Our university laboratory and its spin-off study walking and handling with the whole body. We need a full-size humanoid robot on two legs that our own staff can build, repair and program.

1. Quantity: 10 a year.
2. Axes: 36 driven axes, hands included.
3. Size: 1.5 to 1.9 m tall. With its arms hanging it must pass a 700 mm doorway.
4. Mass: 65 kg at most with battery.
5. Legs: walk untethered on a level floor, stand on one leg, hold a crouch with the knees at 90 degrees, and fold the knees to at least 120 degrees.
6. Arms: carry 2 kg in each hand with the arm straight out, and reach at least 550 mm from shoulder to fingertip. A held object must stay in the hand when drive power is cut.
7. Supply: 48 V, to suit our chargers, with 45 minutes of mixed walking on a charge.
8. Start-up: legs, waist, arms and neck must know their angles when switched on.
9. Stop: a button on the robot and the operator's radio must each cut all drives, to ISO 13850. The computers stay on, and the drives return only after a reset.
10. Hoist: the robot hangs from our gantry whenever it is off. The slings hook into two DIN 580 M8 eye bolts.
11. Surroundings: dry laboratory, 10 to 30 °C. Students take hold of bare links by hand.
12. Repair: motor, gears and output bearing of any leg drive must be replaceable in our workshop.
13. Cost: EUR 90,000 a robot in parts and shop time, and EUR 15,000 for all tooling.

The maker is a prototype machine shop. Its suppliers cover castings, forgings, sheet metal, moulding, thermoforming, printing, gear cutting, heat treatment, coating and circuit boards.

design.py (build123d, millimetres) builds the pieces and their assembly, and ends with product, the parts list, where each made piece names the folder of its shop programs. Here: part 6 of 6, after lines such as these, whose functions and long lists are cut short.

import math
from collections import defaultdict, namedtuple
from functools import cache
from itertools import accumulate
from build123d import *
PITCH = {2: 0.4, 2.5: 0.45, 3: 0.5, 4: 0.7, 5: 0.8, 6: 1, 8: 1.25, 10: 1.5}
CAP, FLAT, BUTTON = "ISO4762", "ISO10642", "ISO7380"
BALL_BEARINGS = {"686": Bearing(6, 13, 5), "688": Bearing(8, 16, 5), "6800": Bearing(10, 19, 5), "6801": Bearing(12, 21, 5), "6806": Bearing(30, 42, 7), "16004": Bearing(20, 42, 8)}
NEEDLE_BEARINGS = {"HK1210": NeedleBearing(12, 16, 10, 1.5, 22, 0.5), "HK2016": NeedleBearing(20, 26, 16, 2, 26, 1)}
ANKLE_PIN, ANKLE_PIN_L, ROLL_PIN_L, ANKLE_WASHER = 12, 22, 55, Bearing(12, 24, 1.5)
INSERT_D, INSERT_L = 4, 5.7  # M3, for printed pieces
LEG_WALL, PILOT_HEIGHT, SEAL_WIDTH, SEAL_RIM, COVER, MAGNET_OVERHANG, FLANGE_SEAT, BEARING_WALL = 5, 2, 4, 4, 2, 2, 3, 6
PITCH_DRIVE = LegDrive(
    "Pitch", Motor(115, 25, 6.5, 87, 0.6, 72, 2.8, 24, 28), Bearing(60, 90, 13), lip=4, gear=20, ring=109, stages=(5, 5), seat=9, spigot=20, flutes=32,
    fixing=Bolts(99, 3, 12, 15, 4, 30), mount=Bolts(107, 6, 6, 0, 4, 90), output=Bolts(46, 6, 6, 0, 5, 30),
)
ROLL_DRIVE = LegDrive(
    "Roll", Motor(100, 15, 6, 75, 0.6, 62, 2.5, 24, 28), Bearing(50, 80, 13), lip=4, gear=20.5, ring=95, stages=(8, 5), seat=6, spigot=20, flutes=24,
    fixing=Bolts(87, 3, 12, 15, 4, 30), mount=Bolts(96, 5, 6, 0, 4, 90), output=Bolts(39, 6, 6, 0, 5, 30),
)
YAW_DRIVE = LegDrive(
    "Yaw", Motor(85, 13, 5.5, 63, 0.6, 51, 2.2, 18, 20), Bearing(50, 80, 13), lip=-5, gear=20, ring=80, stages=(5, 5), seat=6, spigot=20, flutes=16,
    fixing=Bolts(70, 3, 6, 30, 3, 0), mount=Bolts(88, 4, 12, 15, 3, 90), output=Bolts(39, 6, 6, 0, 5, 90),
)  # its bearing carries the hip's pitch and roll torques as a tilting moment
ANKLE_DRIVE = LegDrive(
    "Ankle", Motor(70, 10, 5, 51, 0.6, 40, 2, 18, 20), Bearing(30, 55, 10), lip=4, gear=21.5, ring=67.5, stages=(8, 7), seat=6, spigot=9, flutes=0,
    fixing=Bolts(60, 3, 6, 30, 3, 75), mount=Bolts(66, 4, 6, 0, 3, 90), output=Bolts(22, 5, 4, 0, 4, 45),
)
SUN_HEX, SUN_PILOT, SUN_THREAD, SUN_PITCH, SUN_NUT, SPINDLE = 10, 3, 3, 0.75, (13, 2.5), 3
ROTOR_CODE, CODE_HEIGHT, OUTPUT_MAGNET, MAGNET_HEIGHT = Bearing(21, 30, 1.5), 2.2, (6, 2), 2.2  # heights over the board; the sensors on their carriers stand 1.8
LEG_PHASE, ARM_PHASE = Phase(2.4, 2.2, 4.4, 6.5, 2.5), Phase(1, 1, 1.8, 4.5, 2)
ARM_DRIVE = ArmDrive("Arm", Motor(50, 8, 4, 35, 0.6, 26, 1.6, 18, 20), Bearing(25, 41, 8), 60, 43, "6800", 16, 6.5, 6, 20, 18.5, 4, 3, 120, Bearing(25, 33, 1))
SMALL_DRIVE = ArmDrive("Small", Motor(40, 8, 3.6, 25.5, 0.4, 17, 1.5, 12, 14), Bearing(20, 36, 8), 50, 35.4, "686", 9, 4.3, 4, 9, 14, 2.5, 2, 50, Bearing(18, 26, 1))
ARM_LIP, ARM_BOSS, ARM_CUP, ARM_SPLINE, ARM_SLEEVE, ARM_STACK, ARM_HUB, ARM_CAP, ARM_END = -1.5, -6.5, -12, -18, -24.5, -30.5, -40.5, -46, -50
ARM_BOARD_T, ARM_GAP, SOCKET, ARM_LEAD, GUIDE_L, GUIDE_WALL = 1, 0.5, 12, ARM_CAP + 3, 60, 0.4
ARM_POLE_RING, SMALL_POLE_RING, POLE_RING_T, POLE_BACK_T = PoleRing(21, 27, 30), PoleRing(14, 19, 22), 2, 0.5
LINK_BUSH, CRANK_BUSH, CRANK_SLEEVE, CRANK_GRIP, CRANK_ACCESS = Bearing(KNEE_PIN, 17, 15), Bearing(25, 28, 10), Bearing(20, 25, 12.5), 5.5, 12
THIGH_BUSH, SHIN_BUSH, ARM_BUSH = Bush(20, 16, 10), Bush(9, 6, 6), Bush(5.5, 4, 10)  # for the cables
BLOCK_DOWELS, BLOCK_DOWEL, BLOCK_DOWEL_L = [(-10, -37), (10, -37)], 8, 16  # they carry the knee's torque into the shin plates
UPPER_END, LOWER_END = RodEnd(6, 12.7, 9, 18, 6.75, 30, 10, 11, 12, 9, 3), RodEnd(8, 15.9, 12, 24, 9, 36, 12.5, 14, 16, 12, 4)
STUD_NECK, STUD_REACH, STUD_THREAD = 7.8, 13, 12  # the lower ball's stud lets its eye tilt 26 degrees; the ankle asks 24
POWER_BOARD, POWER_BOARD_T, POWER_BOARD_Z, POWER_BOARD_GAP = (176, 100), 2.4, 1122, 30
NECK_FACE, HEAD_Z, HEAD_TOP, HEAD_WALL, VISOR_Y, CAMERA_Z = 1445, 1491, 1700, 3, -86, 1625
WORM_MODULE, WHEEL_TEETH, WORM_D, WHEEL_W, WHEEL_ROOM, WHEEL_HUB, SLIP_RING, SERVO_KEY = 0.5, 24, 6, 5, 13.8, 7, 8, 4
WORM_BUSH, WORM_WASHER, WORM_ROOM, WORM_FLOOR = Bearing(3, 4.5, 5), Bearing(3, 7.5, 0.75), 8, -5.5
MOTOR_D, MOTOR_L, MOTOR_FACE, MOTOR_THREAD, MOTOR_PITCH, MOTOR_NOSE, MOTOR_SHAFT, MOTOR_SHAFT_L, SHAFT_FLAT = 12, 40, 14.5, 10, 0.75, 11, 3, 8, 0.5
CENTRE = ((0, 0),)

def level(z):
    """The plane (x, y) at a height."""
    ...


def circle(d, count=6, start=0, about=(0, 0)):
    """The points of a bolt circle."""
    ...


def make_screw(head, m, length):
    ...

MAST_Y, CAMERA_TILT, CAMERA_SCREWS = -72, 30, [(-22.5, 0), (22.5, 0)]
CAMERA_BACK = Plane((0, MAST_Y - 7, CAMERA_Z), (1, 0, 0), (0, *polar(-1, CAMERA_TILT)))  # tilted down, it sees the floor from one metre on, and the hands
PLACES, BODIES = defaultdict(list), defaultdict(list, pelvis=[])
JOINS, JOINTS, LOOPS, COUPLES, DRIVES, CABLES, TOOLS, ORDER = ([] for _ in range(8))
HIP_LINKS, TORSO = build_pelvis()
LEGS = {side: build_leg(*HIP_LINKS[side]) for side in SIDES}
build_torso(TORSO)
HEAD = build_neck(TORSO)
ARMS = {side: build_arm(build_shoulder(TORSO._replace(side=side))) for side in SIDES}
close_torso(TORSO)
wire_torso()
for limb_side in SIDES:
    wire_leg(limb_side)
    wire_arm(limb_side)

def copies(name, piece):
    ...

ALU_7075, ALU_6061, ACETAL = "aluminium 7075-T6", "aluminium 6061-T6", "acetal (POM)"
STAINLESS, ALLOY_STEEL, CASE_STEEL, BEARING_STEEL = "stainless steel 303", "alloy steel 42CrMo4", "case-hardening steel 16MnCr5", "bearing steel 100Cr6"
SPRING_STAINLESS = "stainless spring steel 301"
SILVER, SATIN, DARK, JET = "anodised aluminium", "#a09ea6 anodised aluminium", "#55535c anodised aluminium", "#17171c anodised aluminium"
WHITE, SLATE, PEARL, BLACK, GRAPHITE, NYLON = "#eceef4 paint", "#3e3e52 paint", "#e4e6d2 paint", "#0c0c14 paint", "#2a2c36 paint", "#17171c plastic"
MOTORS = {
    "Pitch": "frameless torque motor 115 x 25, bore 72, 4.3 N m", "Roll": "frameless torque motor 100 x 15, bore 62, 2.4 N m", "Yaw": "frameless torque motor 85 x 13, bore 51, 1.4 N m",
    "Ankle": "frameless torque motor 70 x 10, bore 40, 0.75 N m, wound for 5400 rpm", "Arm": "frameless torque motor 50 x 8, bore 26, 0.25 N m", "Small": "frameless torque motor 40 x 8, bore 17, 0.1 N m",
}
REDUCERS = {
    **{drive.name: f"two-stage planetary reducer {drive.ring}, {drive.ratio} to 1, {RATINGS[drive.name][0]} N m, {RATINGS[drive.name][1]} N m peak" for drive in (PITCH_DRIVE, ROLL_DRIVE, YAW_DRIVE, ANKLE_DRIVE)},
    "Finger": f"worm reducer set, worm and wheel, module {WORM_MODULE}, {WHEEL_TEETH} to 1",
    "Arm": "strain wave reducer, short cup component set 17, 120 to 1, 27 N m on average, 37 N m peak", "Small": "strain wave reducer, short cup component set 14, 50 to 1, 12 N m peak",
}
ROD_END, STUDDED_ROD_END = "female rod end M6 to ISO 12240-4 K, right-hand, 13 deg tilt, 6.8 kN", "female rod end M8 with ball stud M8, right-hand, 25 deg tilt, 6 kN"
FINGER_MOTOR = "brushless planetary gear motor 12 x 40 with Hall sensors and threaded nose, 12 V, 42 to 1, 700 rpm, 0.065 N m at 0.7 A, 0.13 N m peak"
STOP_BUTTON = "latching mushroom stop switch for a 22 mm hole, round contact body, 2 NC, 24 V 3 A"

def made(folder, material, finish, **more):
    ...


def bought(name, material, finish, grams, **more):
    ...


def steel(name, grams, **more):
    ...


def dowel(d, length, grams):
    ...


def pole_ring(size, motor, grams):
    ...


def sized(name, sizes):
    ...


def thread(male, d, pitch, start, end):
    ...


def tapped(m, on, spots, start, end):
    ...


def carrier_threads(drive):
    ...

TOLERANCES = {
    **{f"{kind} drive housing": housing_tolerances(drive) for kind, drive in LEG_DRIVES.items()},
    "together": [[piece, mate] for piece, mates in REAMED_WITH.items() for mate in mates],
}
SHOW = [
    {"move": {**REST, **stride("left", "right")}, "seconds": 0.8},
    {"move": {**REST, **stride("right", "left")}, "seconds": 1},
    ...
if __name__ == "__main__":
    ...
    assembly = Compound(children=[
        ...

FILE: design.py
        *copies("Countersunk screw M5x30", make_screw(FLAT, 5, 30)),  # Countersunk screw M5x30
        *copies("Countersunk screw M6x16", make_screw(FLAT, 6, 16)),  # Countersunk screw M6x16
        *copies("Countersunk screw M6x20", make_screw(FLAT, 6, 20)),  # Countersunk screw M6x20
        *copies("Countersunk screw M6x30", make_screw(FLAT, 6, 30)),  # Countersunk screw M6x30
        *copies("Countersunk screw M6x35", make_screw(FLAT, 6, 35)),  # Countersunk screw M6x35
        *copies("Countersunk screw M8x16", make_screw(FLAT, 8, 16)),  # Countersunk screw M8x16
        *copies("Countersunk screw M8x20", make_screw(FLAT, 8, 20)),  # Countersunk screw M8x20
    ])

    product = {
        "name": "Tianwen full-size bipedal humanoid robot",
        "yearly": 10,
        "pieces": {
            "Pelvis front plate": made("pelvis_front_plate", ALU_7075, SILVER),
            "Pelvis rear plate": made("pelvis_rear_plate", ALU_7075, SILVER),
            "Saddle": made("saddle", ALU_7075, SILVER),
            "Pelvis floor": made("pelvis_floor", ALU_7075, SILVER),
            "Pelvis brace": made("pelvis_brace", ALU_7075, SILVER),
            "Hip cap": made("hip_cap", ALU_7075, SILVER),
            "Yaw cradle": made("yaw_cradle", ALU_7075, SILVER),
            "Hip fork": made("hip_fork", ALU_7075, SILVER),
            "Inner hip cheek": made("inner_hip_cheek", ALU_7075, SILVER),
            "Outer thigh plate left": made("outer_thigh_plate_left", ALU_7075, SILVER),
            "Outer thigh plate right": made("outer_thigh_plate_right", ALU_7075, SILVER),
            "Inner thigh plate left": made("inner_thigh_plate_left", ALU_7075, SILVER),
            "Inner thigh plate right": made("inner_thigh_plate_right", ALU_7075, SILVER),
            "Thigh post": made("thigh_post", ALU_7075, SILVER),
            "Knee crank": made("knee_crank", ALU_7075, SILVER),
            "Knee link": made("knee_link", ALU_7075, SILVER),
            "Knee block left": made("knee_block_left", ALU_7075, SILVER),
            "Knee block right": made("knee_block_right", ALU_7075, SILVER),
            "Outer shin plate": made("outer_shin_plate", ALU_7075, SILVER),
            "Inner shin plate": made("inner_shin_plate", ALU_7075, SILVER),
            "Shin bone": made("shin_bone", ALU_7075, SILVER),
            "Ankle crank": made("ankle_crank", ALU_7075, SILVER),
            "Foot bracket": made("foot_bracket", ALU_7075, SILVER),
            "Foot plate": made("foot_plate", ALU_7075, SILVER),
            "Hinge flange": made("hinge_flange", ALU_7075, SILVER),
            "Knee shaft": made("knee_shaft", BEARING_STEEL, "ground steel"),
            "Knee spacer": made("knee_spacer", ACETAL, "light grey plastic"),
            "Knee pin": made("knee_pin", CASE_STEEL, "ground steel"),
            "Crank sleeve": made("crank_sleeve", BEARING_STEEL, "ground steel"),
            "Ankle cross": made("ankle_cross", ALLOY_STEEL, "nickel"),
            "Heel shaft": made("heel_shaft", ALLOY_STEEL, "nickel"),
            "Ankle cap": made("ankle_cap", "stainless steel 304", "stainless steel"),
            "Long ankle rod": made("long_ankle_rod", STAINLESS, "stainless steel"),
            "Short ankle rod": made("short_ankle_rod", STAINLESS, "stainless steel"),
            "Eye post": made("eye_post", STAINLESS, "stainless steel"),
            "Sole": made("sole", "rubber", "black rubber"),
            "Torso base": made("torso_base", ALU_6061, DARK),
            "Torso side": made("torso_side", ALU_6061, DARK),
            "Torso top": made("torso_top", ALU_6061, DARK),
            "Bulkhead": made("bulkhead", ALU_6061, DARK),
            "Rear panel": made("rear_panel", ALU_6061, DARK),
            "Shoulder housing": made("shoulder_housing", ALU_6061, SATIN),
            "Neck housing": made("neck_housing", ALU_6061, SATIN),
            "Neck post": made("neck_post", ALU_6061, SATIN),
            "Shoulder knuckle": made("shoulder_knuckle", ALU_6061, SATIN),
            "Shoulder fork": made("shoulder_fork", ALU_6061, SATIN),
            "Upper arm housing": made("upper_arm_housing", ALU_6061, SATIN),
            "Elbow link": made("elbow_link", ALU_6061, SATIN),
            "Elbow fork": made("elbow_fork", ALU_6061, SATIN),
            "Forearm housing": made("forearm_housing", ALU_6061, SATIN),
            "Forearm": made("forearm", ALU_6061, SATIN),
            "Wrist": made("wrist", ALU_6061, SATIN),
            "Shoulder drive cap": made("shoulder_drive_cap", ALU_7075, SATIN),
            "Shoulder pivot cap": made("shoulder_pivot_cap", ALU_7075, SATIN),
            "Elbow drive cap": made("elbow_drive_cap", ALU_7075, SATIN),
            "Elbow pivot cap": made("elbow_pivot_cap", ALU_7075, SATIN),
            "Pitch drive housing": made("pitch_drive_housing", ALU_7075, SATIN),
            "Knee drive housing": made("knee_drive_housing", ALU_7075, SATIN),
            "Knee drive flange": made("knee_drive_flange", ALU_7075, SILVER),
            "Pitch drive flange": made("pitch_drive_flange", ALU_7075, SILVER),
            "Pitch rotor hub": made("pitch_rotor_hub", ALU_7075, SILVER),
            "Pitch drive cover": made("pitch_drive_cover", ALU_6061, DARK),
            "Roll drive housing": made("roll_drive_housing", ALU_7075, SATIN),
            "Roll drive flange": made("roll_drive_flange", ALU_7075, SILVER),
            "Roll rotor hub": made("roll_rotor_hub", ALU_7075, SILVER),
            "Roll drive cover": made("roll_drive_cover", ALU_6061, DARK),
            "Yaw drive housing": made("yaw_drive_housing", ALU_7075, SATIN),
            "Yaw drive flange": made("yaw_drive_flange", ALU_7075, SILVER),
            "Yaw rotor hub": made("yaw_rotor_hub", ALU_7075, SILVER),
            "Yaw drive cover": made("yaw_drive_cover", ALU_6061, DARK),
            "Ankle drive housing": made("ankle_drive_housing", ALU_7075, SATIN),
            "Ankle drive flange": made("ankle_drive_flange", ALU_7075, SILVER),
            "Ankle rotor hub": made("ankle_rotor_hub", ALU_7075, SILVER),
            "Ankle drive cover": made("ankle_drive_cover", ALU_6061, DARK),
            "Arm bearing ring": made("arm_bearing_ring", ALU_7075, SILVER),
            "Arm stator sleeve": made("arm_stator_sleeve", ALU_7075, SILVER),
            "Arm rotor hub": made("arm_rotor_hub", ALU_7075, SILVER),
            "Arm end cap": made("arm_end_cap", ALU_7075, SILVER),
            "Arm coupling": made("arm_coupling", ALU_7075, SILVER),
            "Arm code hub": made("arm_code_hub", ALU_7075, SILVER),
            "Arm driver board": made("arm_driver_board", "FR4", "green"),
            "Arm insulator": made("arm_insulator", "PET", "white plastic"),
            "Small bearing ring": made("small_bearing_ring", ALU_7075, SILVER),
            "Small stator sleeve": made("small_stator_sleeve", ALU_7075, SILVER),
            "Small rotor hub": made("small_rotor_hub", ALU_7075, SILVER),
            "Small end cap": made("small_end_cap", ALU_7075, SILVER),
            "Small coupling": made("small_coupling", ALU_7075, SILVER),
            "Small code hub": made("small_code_hub", ALU_7075, SILVER),
            "Small driver board": made("small_driver_board", "FR4", "green"),
            "Small insulator": made("small_insulator", "PET", "white plastic"),
            "Leg driver board": made("leg_driver_board", "FR4", "green"),
            "Leg insulator": made("leg_insulator", "PET", "white plastic"),
            "Power board": made("power_board", "FR4", "green"),
            "Chest shell": made("chest_shell", "ABS", WHITE),
            "Belly shell": made("belly_shell", "ABS", BLACK),
            "Belly plinth": made("belly_plinth", "ABS", SLATE),
            "Belly panel": made("belly_panel", "ABS", PEARL),
            "Back cover": made("back_cover", "ABS", WHITE),
            "Thigh front shell": made("thigh_front_shell", "ABS", WHITE),
            "Thigh rear shell left": made("thigh_rear_shell_left", "ABS", WHITE),
            "Thigh rear shell right": made("thigh_rear_shell_right", "ABS", WHITE),
            "Visor": made("visor", "PC", "#06060a plastic"),
            "Head shell": made("head_shell", "PA12", GRAPHITE),
            "Ear cover left": made("ear_cover_left", "PA12", WHITE),
            "Ear cover right": made("ear_cover_right", "PA12", WHITE),
            "Front collar": made("front_collar", "PA12", GRAPHITE),
            "Rear collar": made("rear_collar", "PA12", GRAPHITE),
            "Knee bezel": made("knee_bezel", "PA12", WHITE),
            "Front armhole rim left": made("front_armhole_rim_left", "PA12", WHITE),
            "Rear armhole rim left": made("rear_armhole_rim_left", "PA12", WHITE),
            "Front armhole rim right": made("front_armhole_rim_right", "PA12", WHITE),
            "Rear armhole rim right": made("rear_armhole_rim_right", "PA12", WHITE),
            "Cord grip": made("cord_grip", "PA12", NYLON),
            "Plug guard": made("plug_guard", "PA12", "light grey plastic"),
            "Camera mast": made("camera_mast", "PA12", NYLON),
            "Knee cable clip": made("knee_cable_clip", "PA12", NYLON),
            "Palm left": made("palm_left", "PA12", NYLON),
            "Palm right": made("palm_right", "PA12", NYLON),
            "Hand cover": made("hand_cover", "PA12", GRAPHITE),
            "Phalanx": made("phalanx", ALU_7075, JET),
            "Fingertip": made("fingertip", "PA12", NYLON),
            "Thumb base": made("thumb_base", ALU_7075, JET),
            "Thumb": made("thumb", "PA12", NYLON),
            "Thigh boss A": made("thigh_boss_a", "PA12", "white plastic"),
            "Thigh boss B": made("thigh_boss_b", "PA12", "white plastic"),
            "Thigh boss C": made("thigh_boss_c", "PA12", "white plastic"),
            "Thigh boss D": made("thigh_boss_d", "PA12", "white plastic"),
            "Belly boss A": made("belly_boss_a", "PA12", "white plastic"),
            "Belly boss B": made("belly_boss_b", "PA12", "white plastic"),
            "Chest boss": made("chest_boss", "PA12", "white plastic"),
            "Flank boss A": made("flank_boss_a", "PA12", "white plastic"),
            "Flank boss B": made("flank_boss_b", "PA12", "white plastic"),
            "Back boss A": made("back_boss_a", "PA12", "white plastic"),
            "Back boss B": made("back_boss_b", "PA12", "white plastic"),
            "Finger link": made("finger_link", SPRING_STAINLESS, "stainless steel"),
            "Finger gear case": made("finger_gear_case", ALU_7075, JET),
            "Gear guard": made("gear_guard", "PA12", NYLON),
            "Wheel hub": made("wheel_hub", ALLOY_STEEL, "nickel"),
            "Pitch motor stator": bought(MOTORS["Pitch"], "laminated silicon steel", "steel", 548.6),
            "Pitch motor windings": bought(MOTORS["Pitch"], "copper, potted", "copper", 370),
            "Pitch motor rotor": bought(MOTORS["Pitch"], "steel ring with neodymium magnets", "nickel", 367),
            "Pitch output bearing outer ring": steel(sized("crossed roller bearing", PITCH_DRIVE.bearing), 173),
            "Pitch output bearing inner ring": steel(sized("crossed roller bearing", PITCH_DRIVE.bearing), 127),
            "Pitch reducer ring": steel(REDUCERS["Pitch"], 560),
            "Pitch reducer carrier": steel(REDUCERS["Pitch"], 440, threads=carrier_threads(PITCH_DRIVE)),
            "Pitch reducer sun": steel(REDUCERS["Pitch"], 40, threads=[thread(True, SUN_HEX, SUN_PITCH, PITCH_DRIVE.z_nut, PITCH_DRIVE.z_nut - SUN_THREAD)]),
            "Roll motor stator": bought(MOTORS["Roll"], "laminated silicon steel", "steel", 254.6),
            "Roll motor windings": bought(MOTORS["Roll"], "copper, potted", "copper", 250.5),
            "Roll motor rotor": bought(MOTORS["Roll"], "steel ring with neodymium magnets", "nickel", 177),
            "Roll output bearing outer ring": steel(sized("crossed roller bearing", ROLL_DRIVE.bearing), 156.8),
            "Roll output bearing inner ring": steel(sized("crossed roller bearing", ROLL_DRIVE.bearing), 113.2),
            "Roll reducer ring": steel(REDUCERS["Roll"], 420),
            "Roll reducer carrier": steel(REDUCERS["Roll"], 340, threads=carrier_threads(ROLL_DRIVE)),
            "Roll reducer sun": steel(REDUCERS["Roll"], 25, threads=[thread(True, SUN_HEX, SUN_PITCH, ROLL_DRIVE.z_nut, ROLL_DRIVE.z_nut - SUN_THREAD)]),
            "Yaw motor stator": bought(MOTORS["Yaw"], "laminated silicon steel", "steel", 164.2),
            "Yaw motor windings": bought(MOTORS["Yaw"], "copper, potted", "copper", 168),
            "Yaw motor rotor": bought(MOTORS["Yaw"], "steel ring with neodymium magnets", "nickel", 120.4),
            "Yaw output bearing outer ring": steel(sized("sealed crossed roller bearing", YAW_DRIVE.bearing), 156.8),
            "Yaw output bearing inner ring": steel(sized("sealed crossed roller bearing", YAW_DRIVE.bearing), 113.2),
            "Yaw reducer ring": steel(REDUCERS["Yaw"], 280),
            "Yaw reducer carrier": steel(REDUCERS["Yaw"], 270, threads=carrier_threads(YAW_DRIVE)),
            "Yaw reducer sun": steel(REDUCERS["Yaw"], 22, threads=[thread(True, SUN_HEX, SUN_PITCH, YAW_DRIVE.z_nut, YAW_DRIVE.z_nut - SUN_THREAD)]),
            "Ankle motor stator": bought(MOTORS["Ankle"], "laminated silicon steel", "steel", 89.2),
            "Ankle motor windings": bought(MOTORS["Ankle"], "copper, potted", "copper", 102.9),
            "Ankle motor rotor": bought(MOTORS["Ankle"], "steel ring with neodymium magnets", "nickel", 71.6),
            "Ankle output bearing outer ring": steel(sized("crossed roller bearing", ANKLE_DRIVE.bearing), 71),
            "Ankle output bearing inner ring": steel(sized("crossed roller bearing", ANKLE_DRIVE.bearing), 49),
            "Ankle reducer ring": steel(REDUCERS["Ankle"], 190),
            "Ankle reducer carrier": steel(REDUCERS["Ankle"], 125, threads=carrier_threads(ANKLE_DRIVE)),
            "Ankle reducer sun": steel(REDUCERS["Ankle"], 20, threads=[thread(True, SUN_HEX, SUN_PITCH, ANKLE_DRIVE.z_nut, ANKLE_DRIVE.z_nut - SUN_THREAD)]),
            "Arm motor stator": bought(MOTORS["Arm"], "laminated silicon steel", "steel", 48),
            "Arm motor windings": bought(MOTORS["Arm"], "copper, potted", "copper", 35),
            "Arm motor rotor": bought(MOTORS["Arm"], "steel ring with neodymium magnets", "nickel", 32.5),
            "Arm output bearing outer ring": steel(sized("sealed crossed roller bearing", ARM_DRIVE.bearing), 29),
            "Arm output bearing inner ring": steel(sized("sealed crossed roller bearing", ARM_DRIVE.bearing), 21),
            "Arm circular spline": steel(REDUCERS["Arm"], 62),
            "Arm flexspline": steel(REDUCERS["Arm"], 24, threads=tapped(ARM_DRIVE.out_m, Plane.XY, circle(ARM_DRIVE.out_circle), ARM_BOSS, ARM_CUP - 2)),
            "Arm wave generator": steel(REDUCERS["Arm"], 42),
            "Small motor stator": bought(MOTORS["Small"], "laminated silicon steel", "steel", 36),
            "Small motor windings": bought(MOTORS["Small"], "copper, potted", "copper", 24),
            "Small motor rotor": bought(MOTORS["Small"], "steel ring with neodymium magnets", "nickel", 22.4),
            "Small output bearing outer ring": steel(sized("sealed crossed roller bearing", SMALL_DRIVE.bearing), 23.6),
            "Small output bearing inner ring": steel(sized("sealed crossed roller bearing", SMALL_DRIVE.bearing), 16.4),
            "Small circular spline": steel(REDUCERS["Small"], 43),
            "Small flexspline": steel(REDUCERS["Small"], 16, threads=tapped(SMALL_DRIVE.out_m, Plane.XY, circle(SMALL_DRIVE.out_circle), ARM_BOSS, ARM_CUP - 2)),
            "Small wave generator": steel(REDUCERS["Small"], 28),
            "Bearing 686 outer ring": {"bought": "BEARING 686"},
            "Bearing 686 inner ring": {"bought": "BEARING 686"},
            "Bearing 688 outer ring": {"bought": "BEARING 688"},
            "Bearing 688 inner ring": {"bought": "BEARING 688"},
            "Bearing 6800 outer ring": {"bought": "BEARING 6800"},
            "Bearing 6800 inner ring": {"bought": "BEARING 6800"},
            "Bearing 6801 outer ring": {"bought": "BEARING 6801"},
            "Bearing 6801 inner ring": {"bought": "BEARING 6801"},
            "Bearing 16004 outer ring": steel(sized("sealed ball bearing 16004,", BALL_BEARINGS["16004"]), 35),
            "Bearing 16004 inner ring": steel(sized("sealed ball bearing 16004,", BALL_BEARINGS["16004"]), 15),
            "Bearing 6806 outer ring": steel(sized("thin section bearing", BALL_BEARINGS["6806"]), 16),
            "Bearing 6806 inner ring": steel(sized("thin section bearing", BALL_BEARINGS["6806"]), 9),
            "Needle bearing HK1210 cup": steel(sized("drawn cup needle bearing HK1210,", NEEDLE_BEARINGS["HK1210"][:3]), 2.5),
            "Needle bearing HK1210 needles": steel(sized("drawn cup needle bearing HK1210,", NEEDLE_BEARINGS["HK1210"][:3]), 2.1),
            "Needle bearing HK2016 cup": steel(sized("drawn cup needle bearing HK2016,", NEEDLE_BEARINGS["HK2016"]), 10.5),
            "Needle bearing HK2016 needles": steel(sized("drawn cup needle bearing HK2016,", NEEDLE_BEARINGS["HK2016"]), 8.5),
            "Pitch drive seal": bought(sized("shaft seal", (PITCH_DRIVE.flange, PITCH_DRIVE.flange + 2 * SEAL_RIM, SEAL_WIDTH)), "rubber NBR", "black rubber", 4),
            "Roll drive seal": bought(sized("shaft seal", (ROLL_DRIVE.flange, ROLL_DRIVE.flange + 2 * SEAL_RIM, SEAL_WIDTH)), "rubber NBR", "black rubber", 4),
            "Ankle drive seal": bought(sized("shaft seal", (ANKLE_DRIVE.flange, ANKLE_DRIVE.flange + 2 * SEAL_RIM, SEAL_WIDTH)), "rubber NBR", "black rubber", 4),
            "Arm cable sleeve": bought(sized("thin-wall precision tube with rounded ends, as cable bush,", (ARM_DRIVE.tube, GUIDE_WALL, GUIDE_L)), "stainless steel 304", "stainless steel", 1.6),
            "Small cable sleeve": bought(sized("thin-wall precision tube with rounded ends, as cable bush,", (SMALL_DRIVE.tube, GUIDE_WALL, GUIDE_L)), "stainless steel 304", "stainless steel", 1.1),
            "Rotor encoder magnet 22": pole_ring(SMALL_POLE_RING, SMALL_DRIVE.motor, 2.3),
            "Rotor encoder magnet 30": pole_ring(ARM_POLE_RING, ARM_DRIVE.motor, 4),
            "Output encoder magnet": bought("encoder disc magnet 6 x 2, diametric", "neodymium", "nickel", 0.4),
            "Rotor code ring": bought(sized("two-track nonius encoder ring magnet", ROTOR_CODE), "ferrite on steel", "dark grey plastic", 3),
            "Small code ring": bought(sized("two-track nonius encoder ring magnet", SMALL_DRIVE.code), "ferrite on steel", "dark grey plastic", 1.5),
            "Arm code ring": bought(sized("two-track nonius encoder ring magnet", ARM_DRIVE.code), "ferrite on steel", "dark grey plastic", 2),
            "Output read head": bought("absolute nonius encoder read head, solder-on module, SPI, 3.3 V 0.2 W", "FR4", "black plastic", 0.3),
            "Drive socket": bought("latching power and bus socket, 2 + 2 contacts, 100 V, 30 A, 60 A peak, keyed", "PA6", "black plastic", 4),
            "Drive plug": bought("latching power and bus plug, 2 + 2 contacts, 100 V, 30 A, 60 A peak, keyed, with solder cups for two cables and a hood", "PA6", "light grey plastic", 5),
            "Leg window plug": bought(sized("rubber blanking plug", LEG_PHASE[-2:]), "silicone rubber", "black rubber", 0.1),
            "Arm window plug": bought(sized("rubber blanking plug", ARM_PHASE[-2:]), "silicone rubber", "black rubber", 0.04),
            "Ankle pin": bought(f"hardened precision pin {ANKLE_PIN} h6 x {ANKLE_PIN_L} with pulling thread M5", "hardened steel, 60 HRC", "ground steel", 18.3),
            "Ankle roll pin": bought(f"hardened precision pin {ANKLE_PIN} h6 x {ROLL_PIN_L} with pulling thread M5", "hardened steel, 60 HRC", "ground steel", 47.5),
            "Ankle thrust washer": bought(sized("composite thrust washer", ANKLE_WASHER), "mild steel strip with sintered bronze and PTFE lining", "tin-plated steel", 3.8),
            "Knee shim": steel("shim ring 15 x 21 x 0.5, steel, DIN 988", 0.7),
            "Knee washer": bought("large or penny washer ISO7093 M6, 18 x 1.6, zinc steel", "steel", "zinc steel", 2.8),
            "Link bush": bought(sized("wrapped composite bush", LINK_BUSH), "mild steel strip with sintered bronze and PTFE lining", "tin-plated steel", 5.7),
            "Crank bush": bought(sized("wrapped composite bush", CRANK_BUSH), "mild steel strip with sintered bronze and PTFE lining", "tin-plated steel", 9),
            "Rod end": steel(ROD_END, 19.6, threads=tapped(UPPER_END.m, level(-UPPER_END.reach), CENTRE, 0, UPPER_END.thread)),
            "Rod end ball": steel(ROD_END, 5.4),
            "Studded rod end": steel(STUDDED_ROD_END, 35, threads=tapped(LOWER_END.m, level(-LOWER_END.reach), CENTRE, 0, LOWER_END.thread)),
            "Studded rod end ball": steel(STUDDED_ROD_END, 24, threads=[thread(True, LOWER_END.m, PITCH[LOWER_END.m], -STUD_REACH, -STUD_REACH - STUD_THREAD)]),
            "Jam nut M6": {"bought": "ISO4035 M6"},
            "Jam nut M8": {"bought": "ISO4035 M8"},
            "Rotor nut": steel("thin hexagon nut M10 x 0.75, 13 across flats, 2.5 high", 1.3, threads=[thread(False, SUN_HEX, SUN_PITCH, 0, SUN_NUT[1])]),
            "Finger motor": bought(FINGER_MOTOR, "steel", "stainless steel", 25, threads=[thread(True, MOTOR_THREAD, MOTOR_PITCH, MOTOR_FACE, MOTOR_NOSE)]),
            "Finger motor shaft": bought(FINGER_MOTOR, "steel", "ground steel", 0.75),
            "Finger worm": bought(REDUCERS["Finger"], "hardened steel, 60 HRC", "ground steel", 3.1),
            "Finger worm wheel": bought(REDUCERS["Finger"], "aluminium bronze", "bronze", 2.4),
            "Tolerance ring": bought(sized("tolerance ring, slipping at 1.5 N m,", (WHEEL_HUB, SLIP_RING, WHEEL_W)), SPRING_STAINLESS, "stainless steel", 0.2),
            "Worm bush": bought(f"{sized('flanged plain bush', WORM_BUSH)}, flange {WORM_WASHER.outer}, plastic", "PA6", "dark grey plastic", 0.1),
            "Worm washer": bought(sized("plastic thrust washer", WORM_WASHER), "PA6", "dark grey plastic", 0.04),
            "Finger key": bought("parallel key DIN 6885 B 4 x 4 x 18", "steel C45", "blackened steel", 2.2),
            "Finger pin": steel("grooved pin ISO 8740 3 x 18", 1),
            "Link pin": steel("grooved pin ISO 8740 2.5 x 12", 0.45),
            "Insert": bought("knurled heat-set insert M3 x 5.7", "brass", "brass", 0.3, threads=tapped(3, Plane.XY, CENTRE, INSERT_L, 0)),
            "Hand controller": bought("six-channel brushless motor controller module, 48 V in, 12 V out, CAN", "FR4", "green", 6),
            "Battery": bought("lithium battery pack 48 V 17 Ah, 100 A peak, with BMS protection, 80 A fuse, thermistor, switch input, charge port and keyed XT90 plug", "cells in an aluminium case", "dark grey paint", 5200),
            "Motion computer": bought("fanless real-time computer 12 V 35 W with five CAN ports and digital inputs and outputs", "aluminium", "dark grey paint", 650),
            "Vision computer": bought("embedded vision computer 12 V 40 W", "aluminium", "dark grey paint", 720),
            "Converter": bought("DC-DC converter 48 V to 12 V 120 W, with a 5 A fuse in its lead", "aluminium", "dark grey paint", 190),
            "Braking chopper": bought("braking chopper 56 V with its resistor, 20 W, 1 kW for 1 s", "aluminium", "dark grey paint", 70),
            "Contactor": bought("DC contactor 48 V 150 A with precharge and mirror contact, 12 V coil", "aluminium", "dark grey paint", 200),
            "Radio stop": bought("radio emergency stop receiver 12 V 1 W", "aluminium", "dark grey paint", 60),
            "Inertial unit": bought("inertial measurement unit 5 V 0.5 W, USB", "aluminium", "orange paint", 20),
            "Depth camera": bought("depth camera 90 x 25 x 25, 5 V 2 W, USB", "aluminium", "aluminium", 72, threads=tapped(3, CAMERA_BACK, CAMERA_SCREWS, 0, 4)),
            "Fan": bought("axial fan 60 x 60 x 15, 12 V 1.6 W, 28 m3/h", "PBT", "black plastic", 41),
            "Stop button": bought(STOP_BUTTON, "PA6", "red plastic", 56, threads=[thread(True, 22, 1.5, 0, -13)]),
            "Thigh grommet": bought(sized("rubber sleeve grommet", THIGH_BUSH), "rubber", "black rubber", 1.7),
            "Shin grommet": bought(sized("rubber sleeve grommet", SHIN_BUSH), "rubber", "black rubber", 0.4),
            "Arm grommet": bought(sized("rubber sleeve grommet", ARM_BUSH), "rubber", "black rubber", 0.2),
            "Nut M4": {"bought": "ISO4032 M4"},
            "Main switch": bought("latching push switch for a 22 mm hole, flat, 1 NO, 60 V 2 A", "stainless steel", "stainless steel", 30, threads=[thread(True, 22, 1.5, 0, -13)]),
            "Charge socket": bought("keyed charging socket for a 22 mm hole, shrouded contacts, 60 V 10 A", "PA6", "black plastic", 18, threads=[thread(True, 22, 1.5, 0, -13)]),
            "Panel nut": bought("ring nut M22 x 1.5 for panel units", "PA6", "grey plastic", 4, threads=[thread(False, 22, 1.5, 0, 6)]),
            "Board standoff": bought("hexagon standoff M3 x 30, female both ends", "brass", "nickel", 5, threads=[thread(False, 3, PITCH[3], 0, POWER_BOARD_GAP)]),
            "Lifting eye": steel("eye bolt DIN580 M8, 140 kg, stainless A2", 47, threads=[thread(True, 8, PITCH[8], 0, -13)]),
            "Dowel 2x10": dowel(2, 10, 0.25),
            "Dowel 3x10": dowel(3, 10, 0.55),
            "Dowel 3x16": dowel(3, 16, 0.9),
            "Dowel 4x10": dowel(4, 10, 1),
            "Dowel 5x20": dowel(5, 20, 3.1),
            "Dowel 4x24": dowel(4, 24, 2.4),
            "Dowel 5x24": dowel(5, 24, 3.7),
            "Dowel 5x30": dowel(5, 30, 4.6),
            "Dowel 8x16": dowel(BLOCK_DOWEL, BLOCK_DOWEL_L, 6.2),
            "Set screw M2x3": {"bought": "ISO4026 M2x3", "finish": "blackened steel"},
            "Set screw M3x5": {"bought": "ISO4026 M3x5", "finish": "blackened steel"},
            "Button screw M6x10": {"bought": "ISO7380 M6x10", "finish": "blackened steel"},
            "Button screw M6x16": {"bought": "ISO7380 M6x16", "finish": "blackened steel"},
            "Cap screw M2x4": {"bought": "ISO4762 M2x4", "finish": "blackened steel"},
            "Cap screw M2x10": {"bought": "ISO4762 M2x10", "finish": "blackened steel"},
            "Cap screw M2.5x6": {"bought": "ISO4762 M2.5x6", "finish": "blackened steel"},
            "Cap screw M2.5x8": {"bought": "ISO4762 M2.5x8", "finish": "blackened steel"},
            "Cap screw M2.5x16": {"bought": "ISO4762 M2.5x16", "finish": "blackened steel"},
            "Cap screw M2.5x35": {"bought": "ISO4762 M2.5x35", "finish": "blackened steel"},
            "Cap screw M3x8": {"bought": "ISO4762 M3x8", "finish": "blackened steel"},
            "Cap screw M3x16": {"bought": "ISO4762 M3x16", "finish": "blackened steel"},
            "Cap screw M3x18": {"bought": "ISO4762 M3x18", "finish": "blackened steel"},
            "Cap screw M3x30": {"bought": "ISO4762 M3x30", "finish": "blackened steel"},
            "Cap screw M4x10": {"bought": "ISO4762 M4x10", "finish": "blackened steel"},
            "Cap screw M4x12": {"bought": "ISO4762 M4x12", "finish": "blackened steel"},
            "Cap screw M4x14": {"bought": "ISO4762 M4x14", "finish": "blackened steel"},
            "Cap screw M4x16": {"bought": "ISO4762 M4x16", "finish": "blackened steel"},
            "Cap screw M4x25": {"bought": "ISO4762 M4x25", "finish": "blackened steel"},
            "Cap screw M5x20": {"bought": "ISO4762 M5x20", "finish": "blackened steel"},
            "Cap screw M6x30": {"bought": "ISO4762 M6x30", "finish": "blackened steel"},
            "Countersunk screw M2.5x6": {"bought": "ISO10642 M2.5x6", "finish": "blackened steel"},
            "Countersunk screw M3x8": {"bought": "ISO10642 M3x8", "finish": "blackened steel"},
            "Countersunk screw M3x12": {"bought": "ISO10642 M3x12", "finish": "blackened steel"},
            "Countersunk screw M3x25": {"bought": "ISO10642 M3x25", "finish": "blackened steel"},
            "Countersunk screw M4x12": {"bought": "ISO10642 M4x12", "finish": "blackened steel"},
            "Countersunk screw M4x16": {"bought": "ISO10642 M4x16", "finish": "blackened steel"},
            "Countersunk screw M4x20": {"bought": "ISO10642 M4x20", "finish": "blackened steel"},
            "Countersunk screw M4x22": {"bought": "ISO10642 M4x22", "finish": "blackened steel"},
            "Countersunk screw M4x25": {"bought": "ISO10642 M4x25", "finish": "blackened steel"},
            "Countersunk screw M5x16": {"bought": "ISO10642 M5x16", "finish": "blackened steel"},
            "Countersunk screw M5x18": {"bought": "ISO10642 M5x18", "finish": "blackened steel"},
            "Countersunk screw M5x30": {"bought": "ISO10642 M5x30", "finish": "blackened steel"},
            "Countersunk screw M6x16": {"bought": "ISO10642 M6x16", "finish": "blackened steel"},
            "Countersunk screw M6x20": {"bought": "ISO10642 M6x20", "finish": "blackened steel"},
            "Countersunk screw M6x30": {"bought": "ISO10642 M6x30", "finish": "blackened steel"},
            "Countersunk screw M6x35": {"bought": "ISO10642 M6x35", "finish": "blackened steel"},
            "Countersunk screw M8x16": {"bought": "ISO10642 M8x16", "finish": "blackened steel"},
            "Countersunk screw M8x20": {"bought": "ISO10642 M8x20", "finish": "blackened steel"},
        },
        "bodies": BODIES,
        "joins": JOINS,
        "joints": JOINTS,
        "loops": LOOPS,
        "couples": COUPLES,
        "drives": DRIVES,
        "tools": TOOLS,
        "balances": True,
        # Rails
        #   The main switch wakes the pack's BMS; the charge socket goes to its charge port.
        #   48 V drives: battery (with its own 80 A fuse) > contactor with precharge > screw terminals of the power board, 10 mm2. Each way there has a 58 V blade fuse in a holder:
        #     way (a side)           rated / peak A   fuse A   plug   mm2
        #     hip (roll and yaw)     16 / 40          30       XT60   2.5
        #     thigh (pitch), knee    12 / 34          30       XT60   2.5
        #     ankle (both drives)    18 / 36          30       XT60   2.5
        #     waist                   7 / 20          15       XT30   1.5
        #     arm with hand          12 / 21          15       XT30   1, and 0.5 to each drive and the hand, in PTFE
        #     neck                    1 / 3            3       XH     0.5
        #     chopper               0.4 / 18          20       Mega-Fit, which fits no other socket; 2.5
        #     Peaks last a second or two, which these fuses bear. Walking draws about 15 A in all; the motion computer keeps the sum under the pack's 100 A.
        #     The chopper burns what the drives give back when the pack is full or cut off.
        #   12 V, 10 A, on with the main switch: battery side of the contactor > fused converter > power board > motion computer 3 A, vision computer 3.5 A, two fans 0.3 A, radio stop 0.1 A, coil 0.5 A.
        #   5 V: USB of the motion computer (inertial unit) and of the vision computer (depth camera). 3.3 V: made on each driver.
        # Drivers
        #   Each of the 13 leg and waist motors: three phase leads, soldered into plated holes of the Leg driver board under its cover (34 A); 48 V and CAN at its latching socket. It reads the output's magnet on the axis,
        #     and the rotor's fine-pole code ring, whose field ends within 2 mm, with a differential sensor that the magnet's smooth field doesn't disturb.
        #   Each of the 11 arm and neck motors: three phase leads, soldered likewise into the Arm (5 A) or Small (3 A) driver board on its end cap, which reads the rotor's magnet and, by its read head, the output's code ring,
        #     so every axis knows its angle when it is switched on; 48 V and CAN by a soldered lead, which ends in a latching 8.5 A plug on the trunk, inside the link.
        #   The six motors of a hand (12 V, 0.7 / 1.4 A each): phases and Hall sensors in one lead each to its controller, at the end of the arm's trunk. It finds each finger's zero at the straight stop, also after a slip.
        #   The five CAN buses go from the motion computer through the power board to the limbs. No axis has a brake; the fingers' worms lock themselves.
        # Stop: one contact of the button lies in each side of the contactor's coil, in series with the radio receiver and the motion computer's enable output, so each cuts all drives and leaves the computers on.
        #   The computer reads the loop and the contactor's mirror contact, drops its enable at a stop, and gives it again only on the operator's reset. The coil's plug fits no other socket. Without its hoist the robot falls at a stop.
        "cables": CABLES,
        "order": ORDER,
        "show": SHOW,
        "tolerances": TOLERANCES,
        "spec": {"size": [None, None, HEAD_TOP], "grams": 65000, "volts": 48},
    }
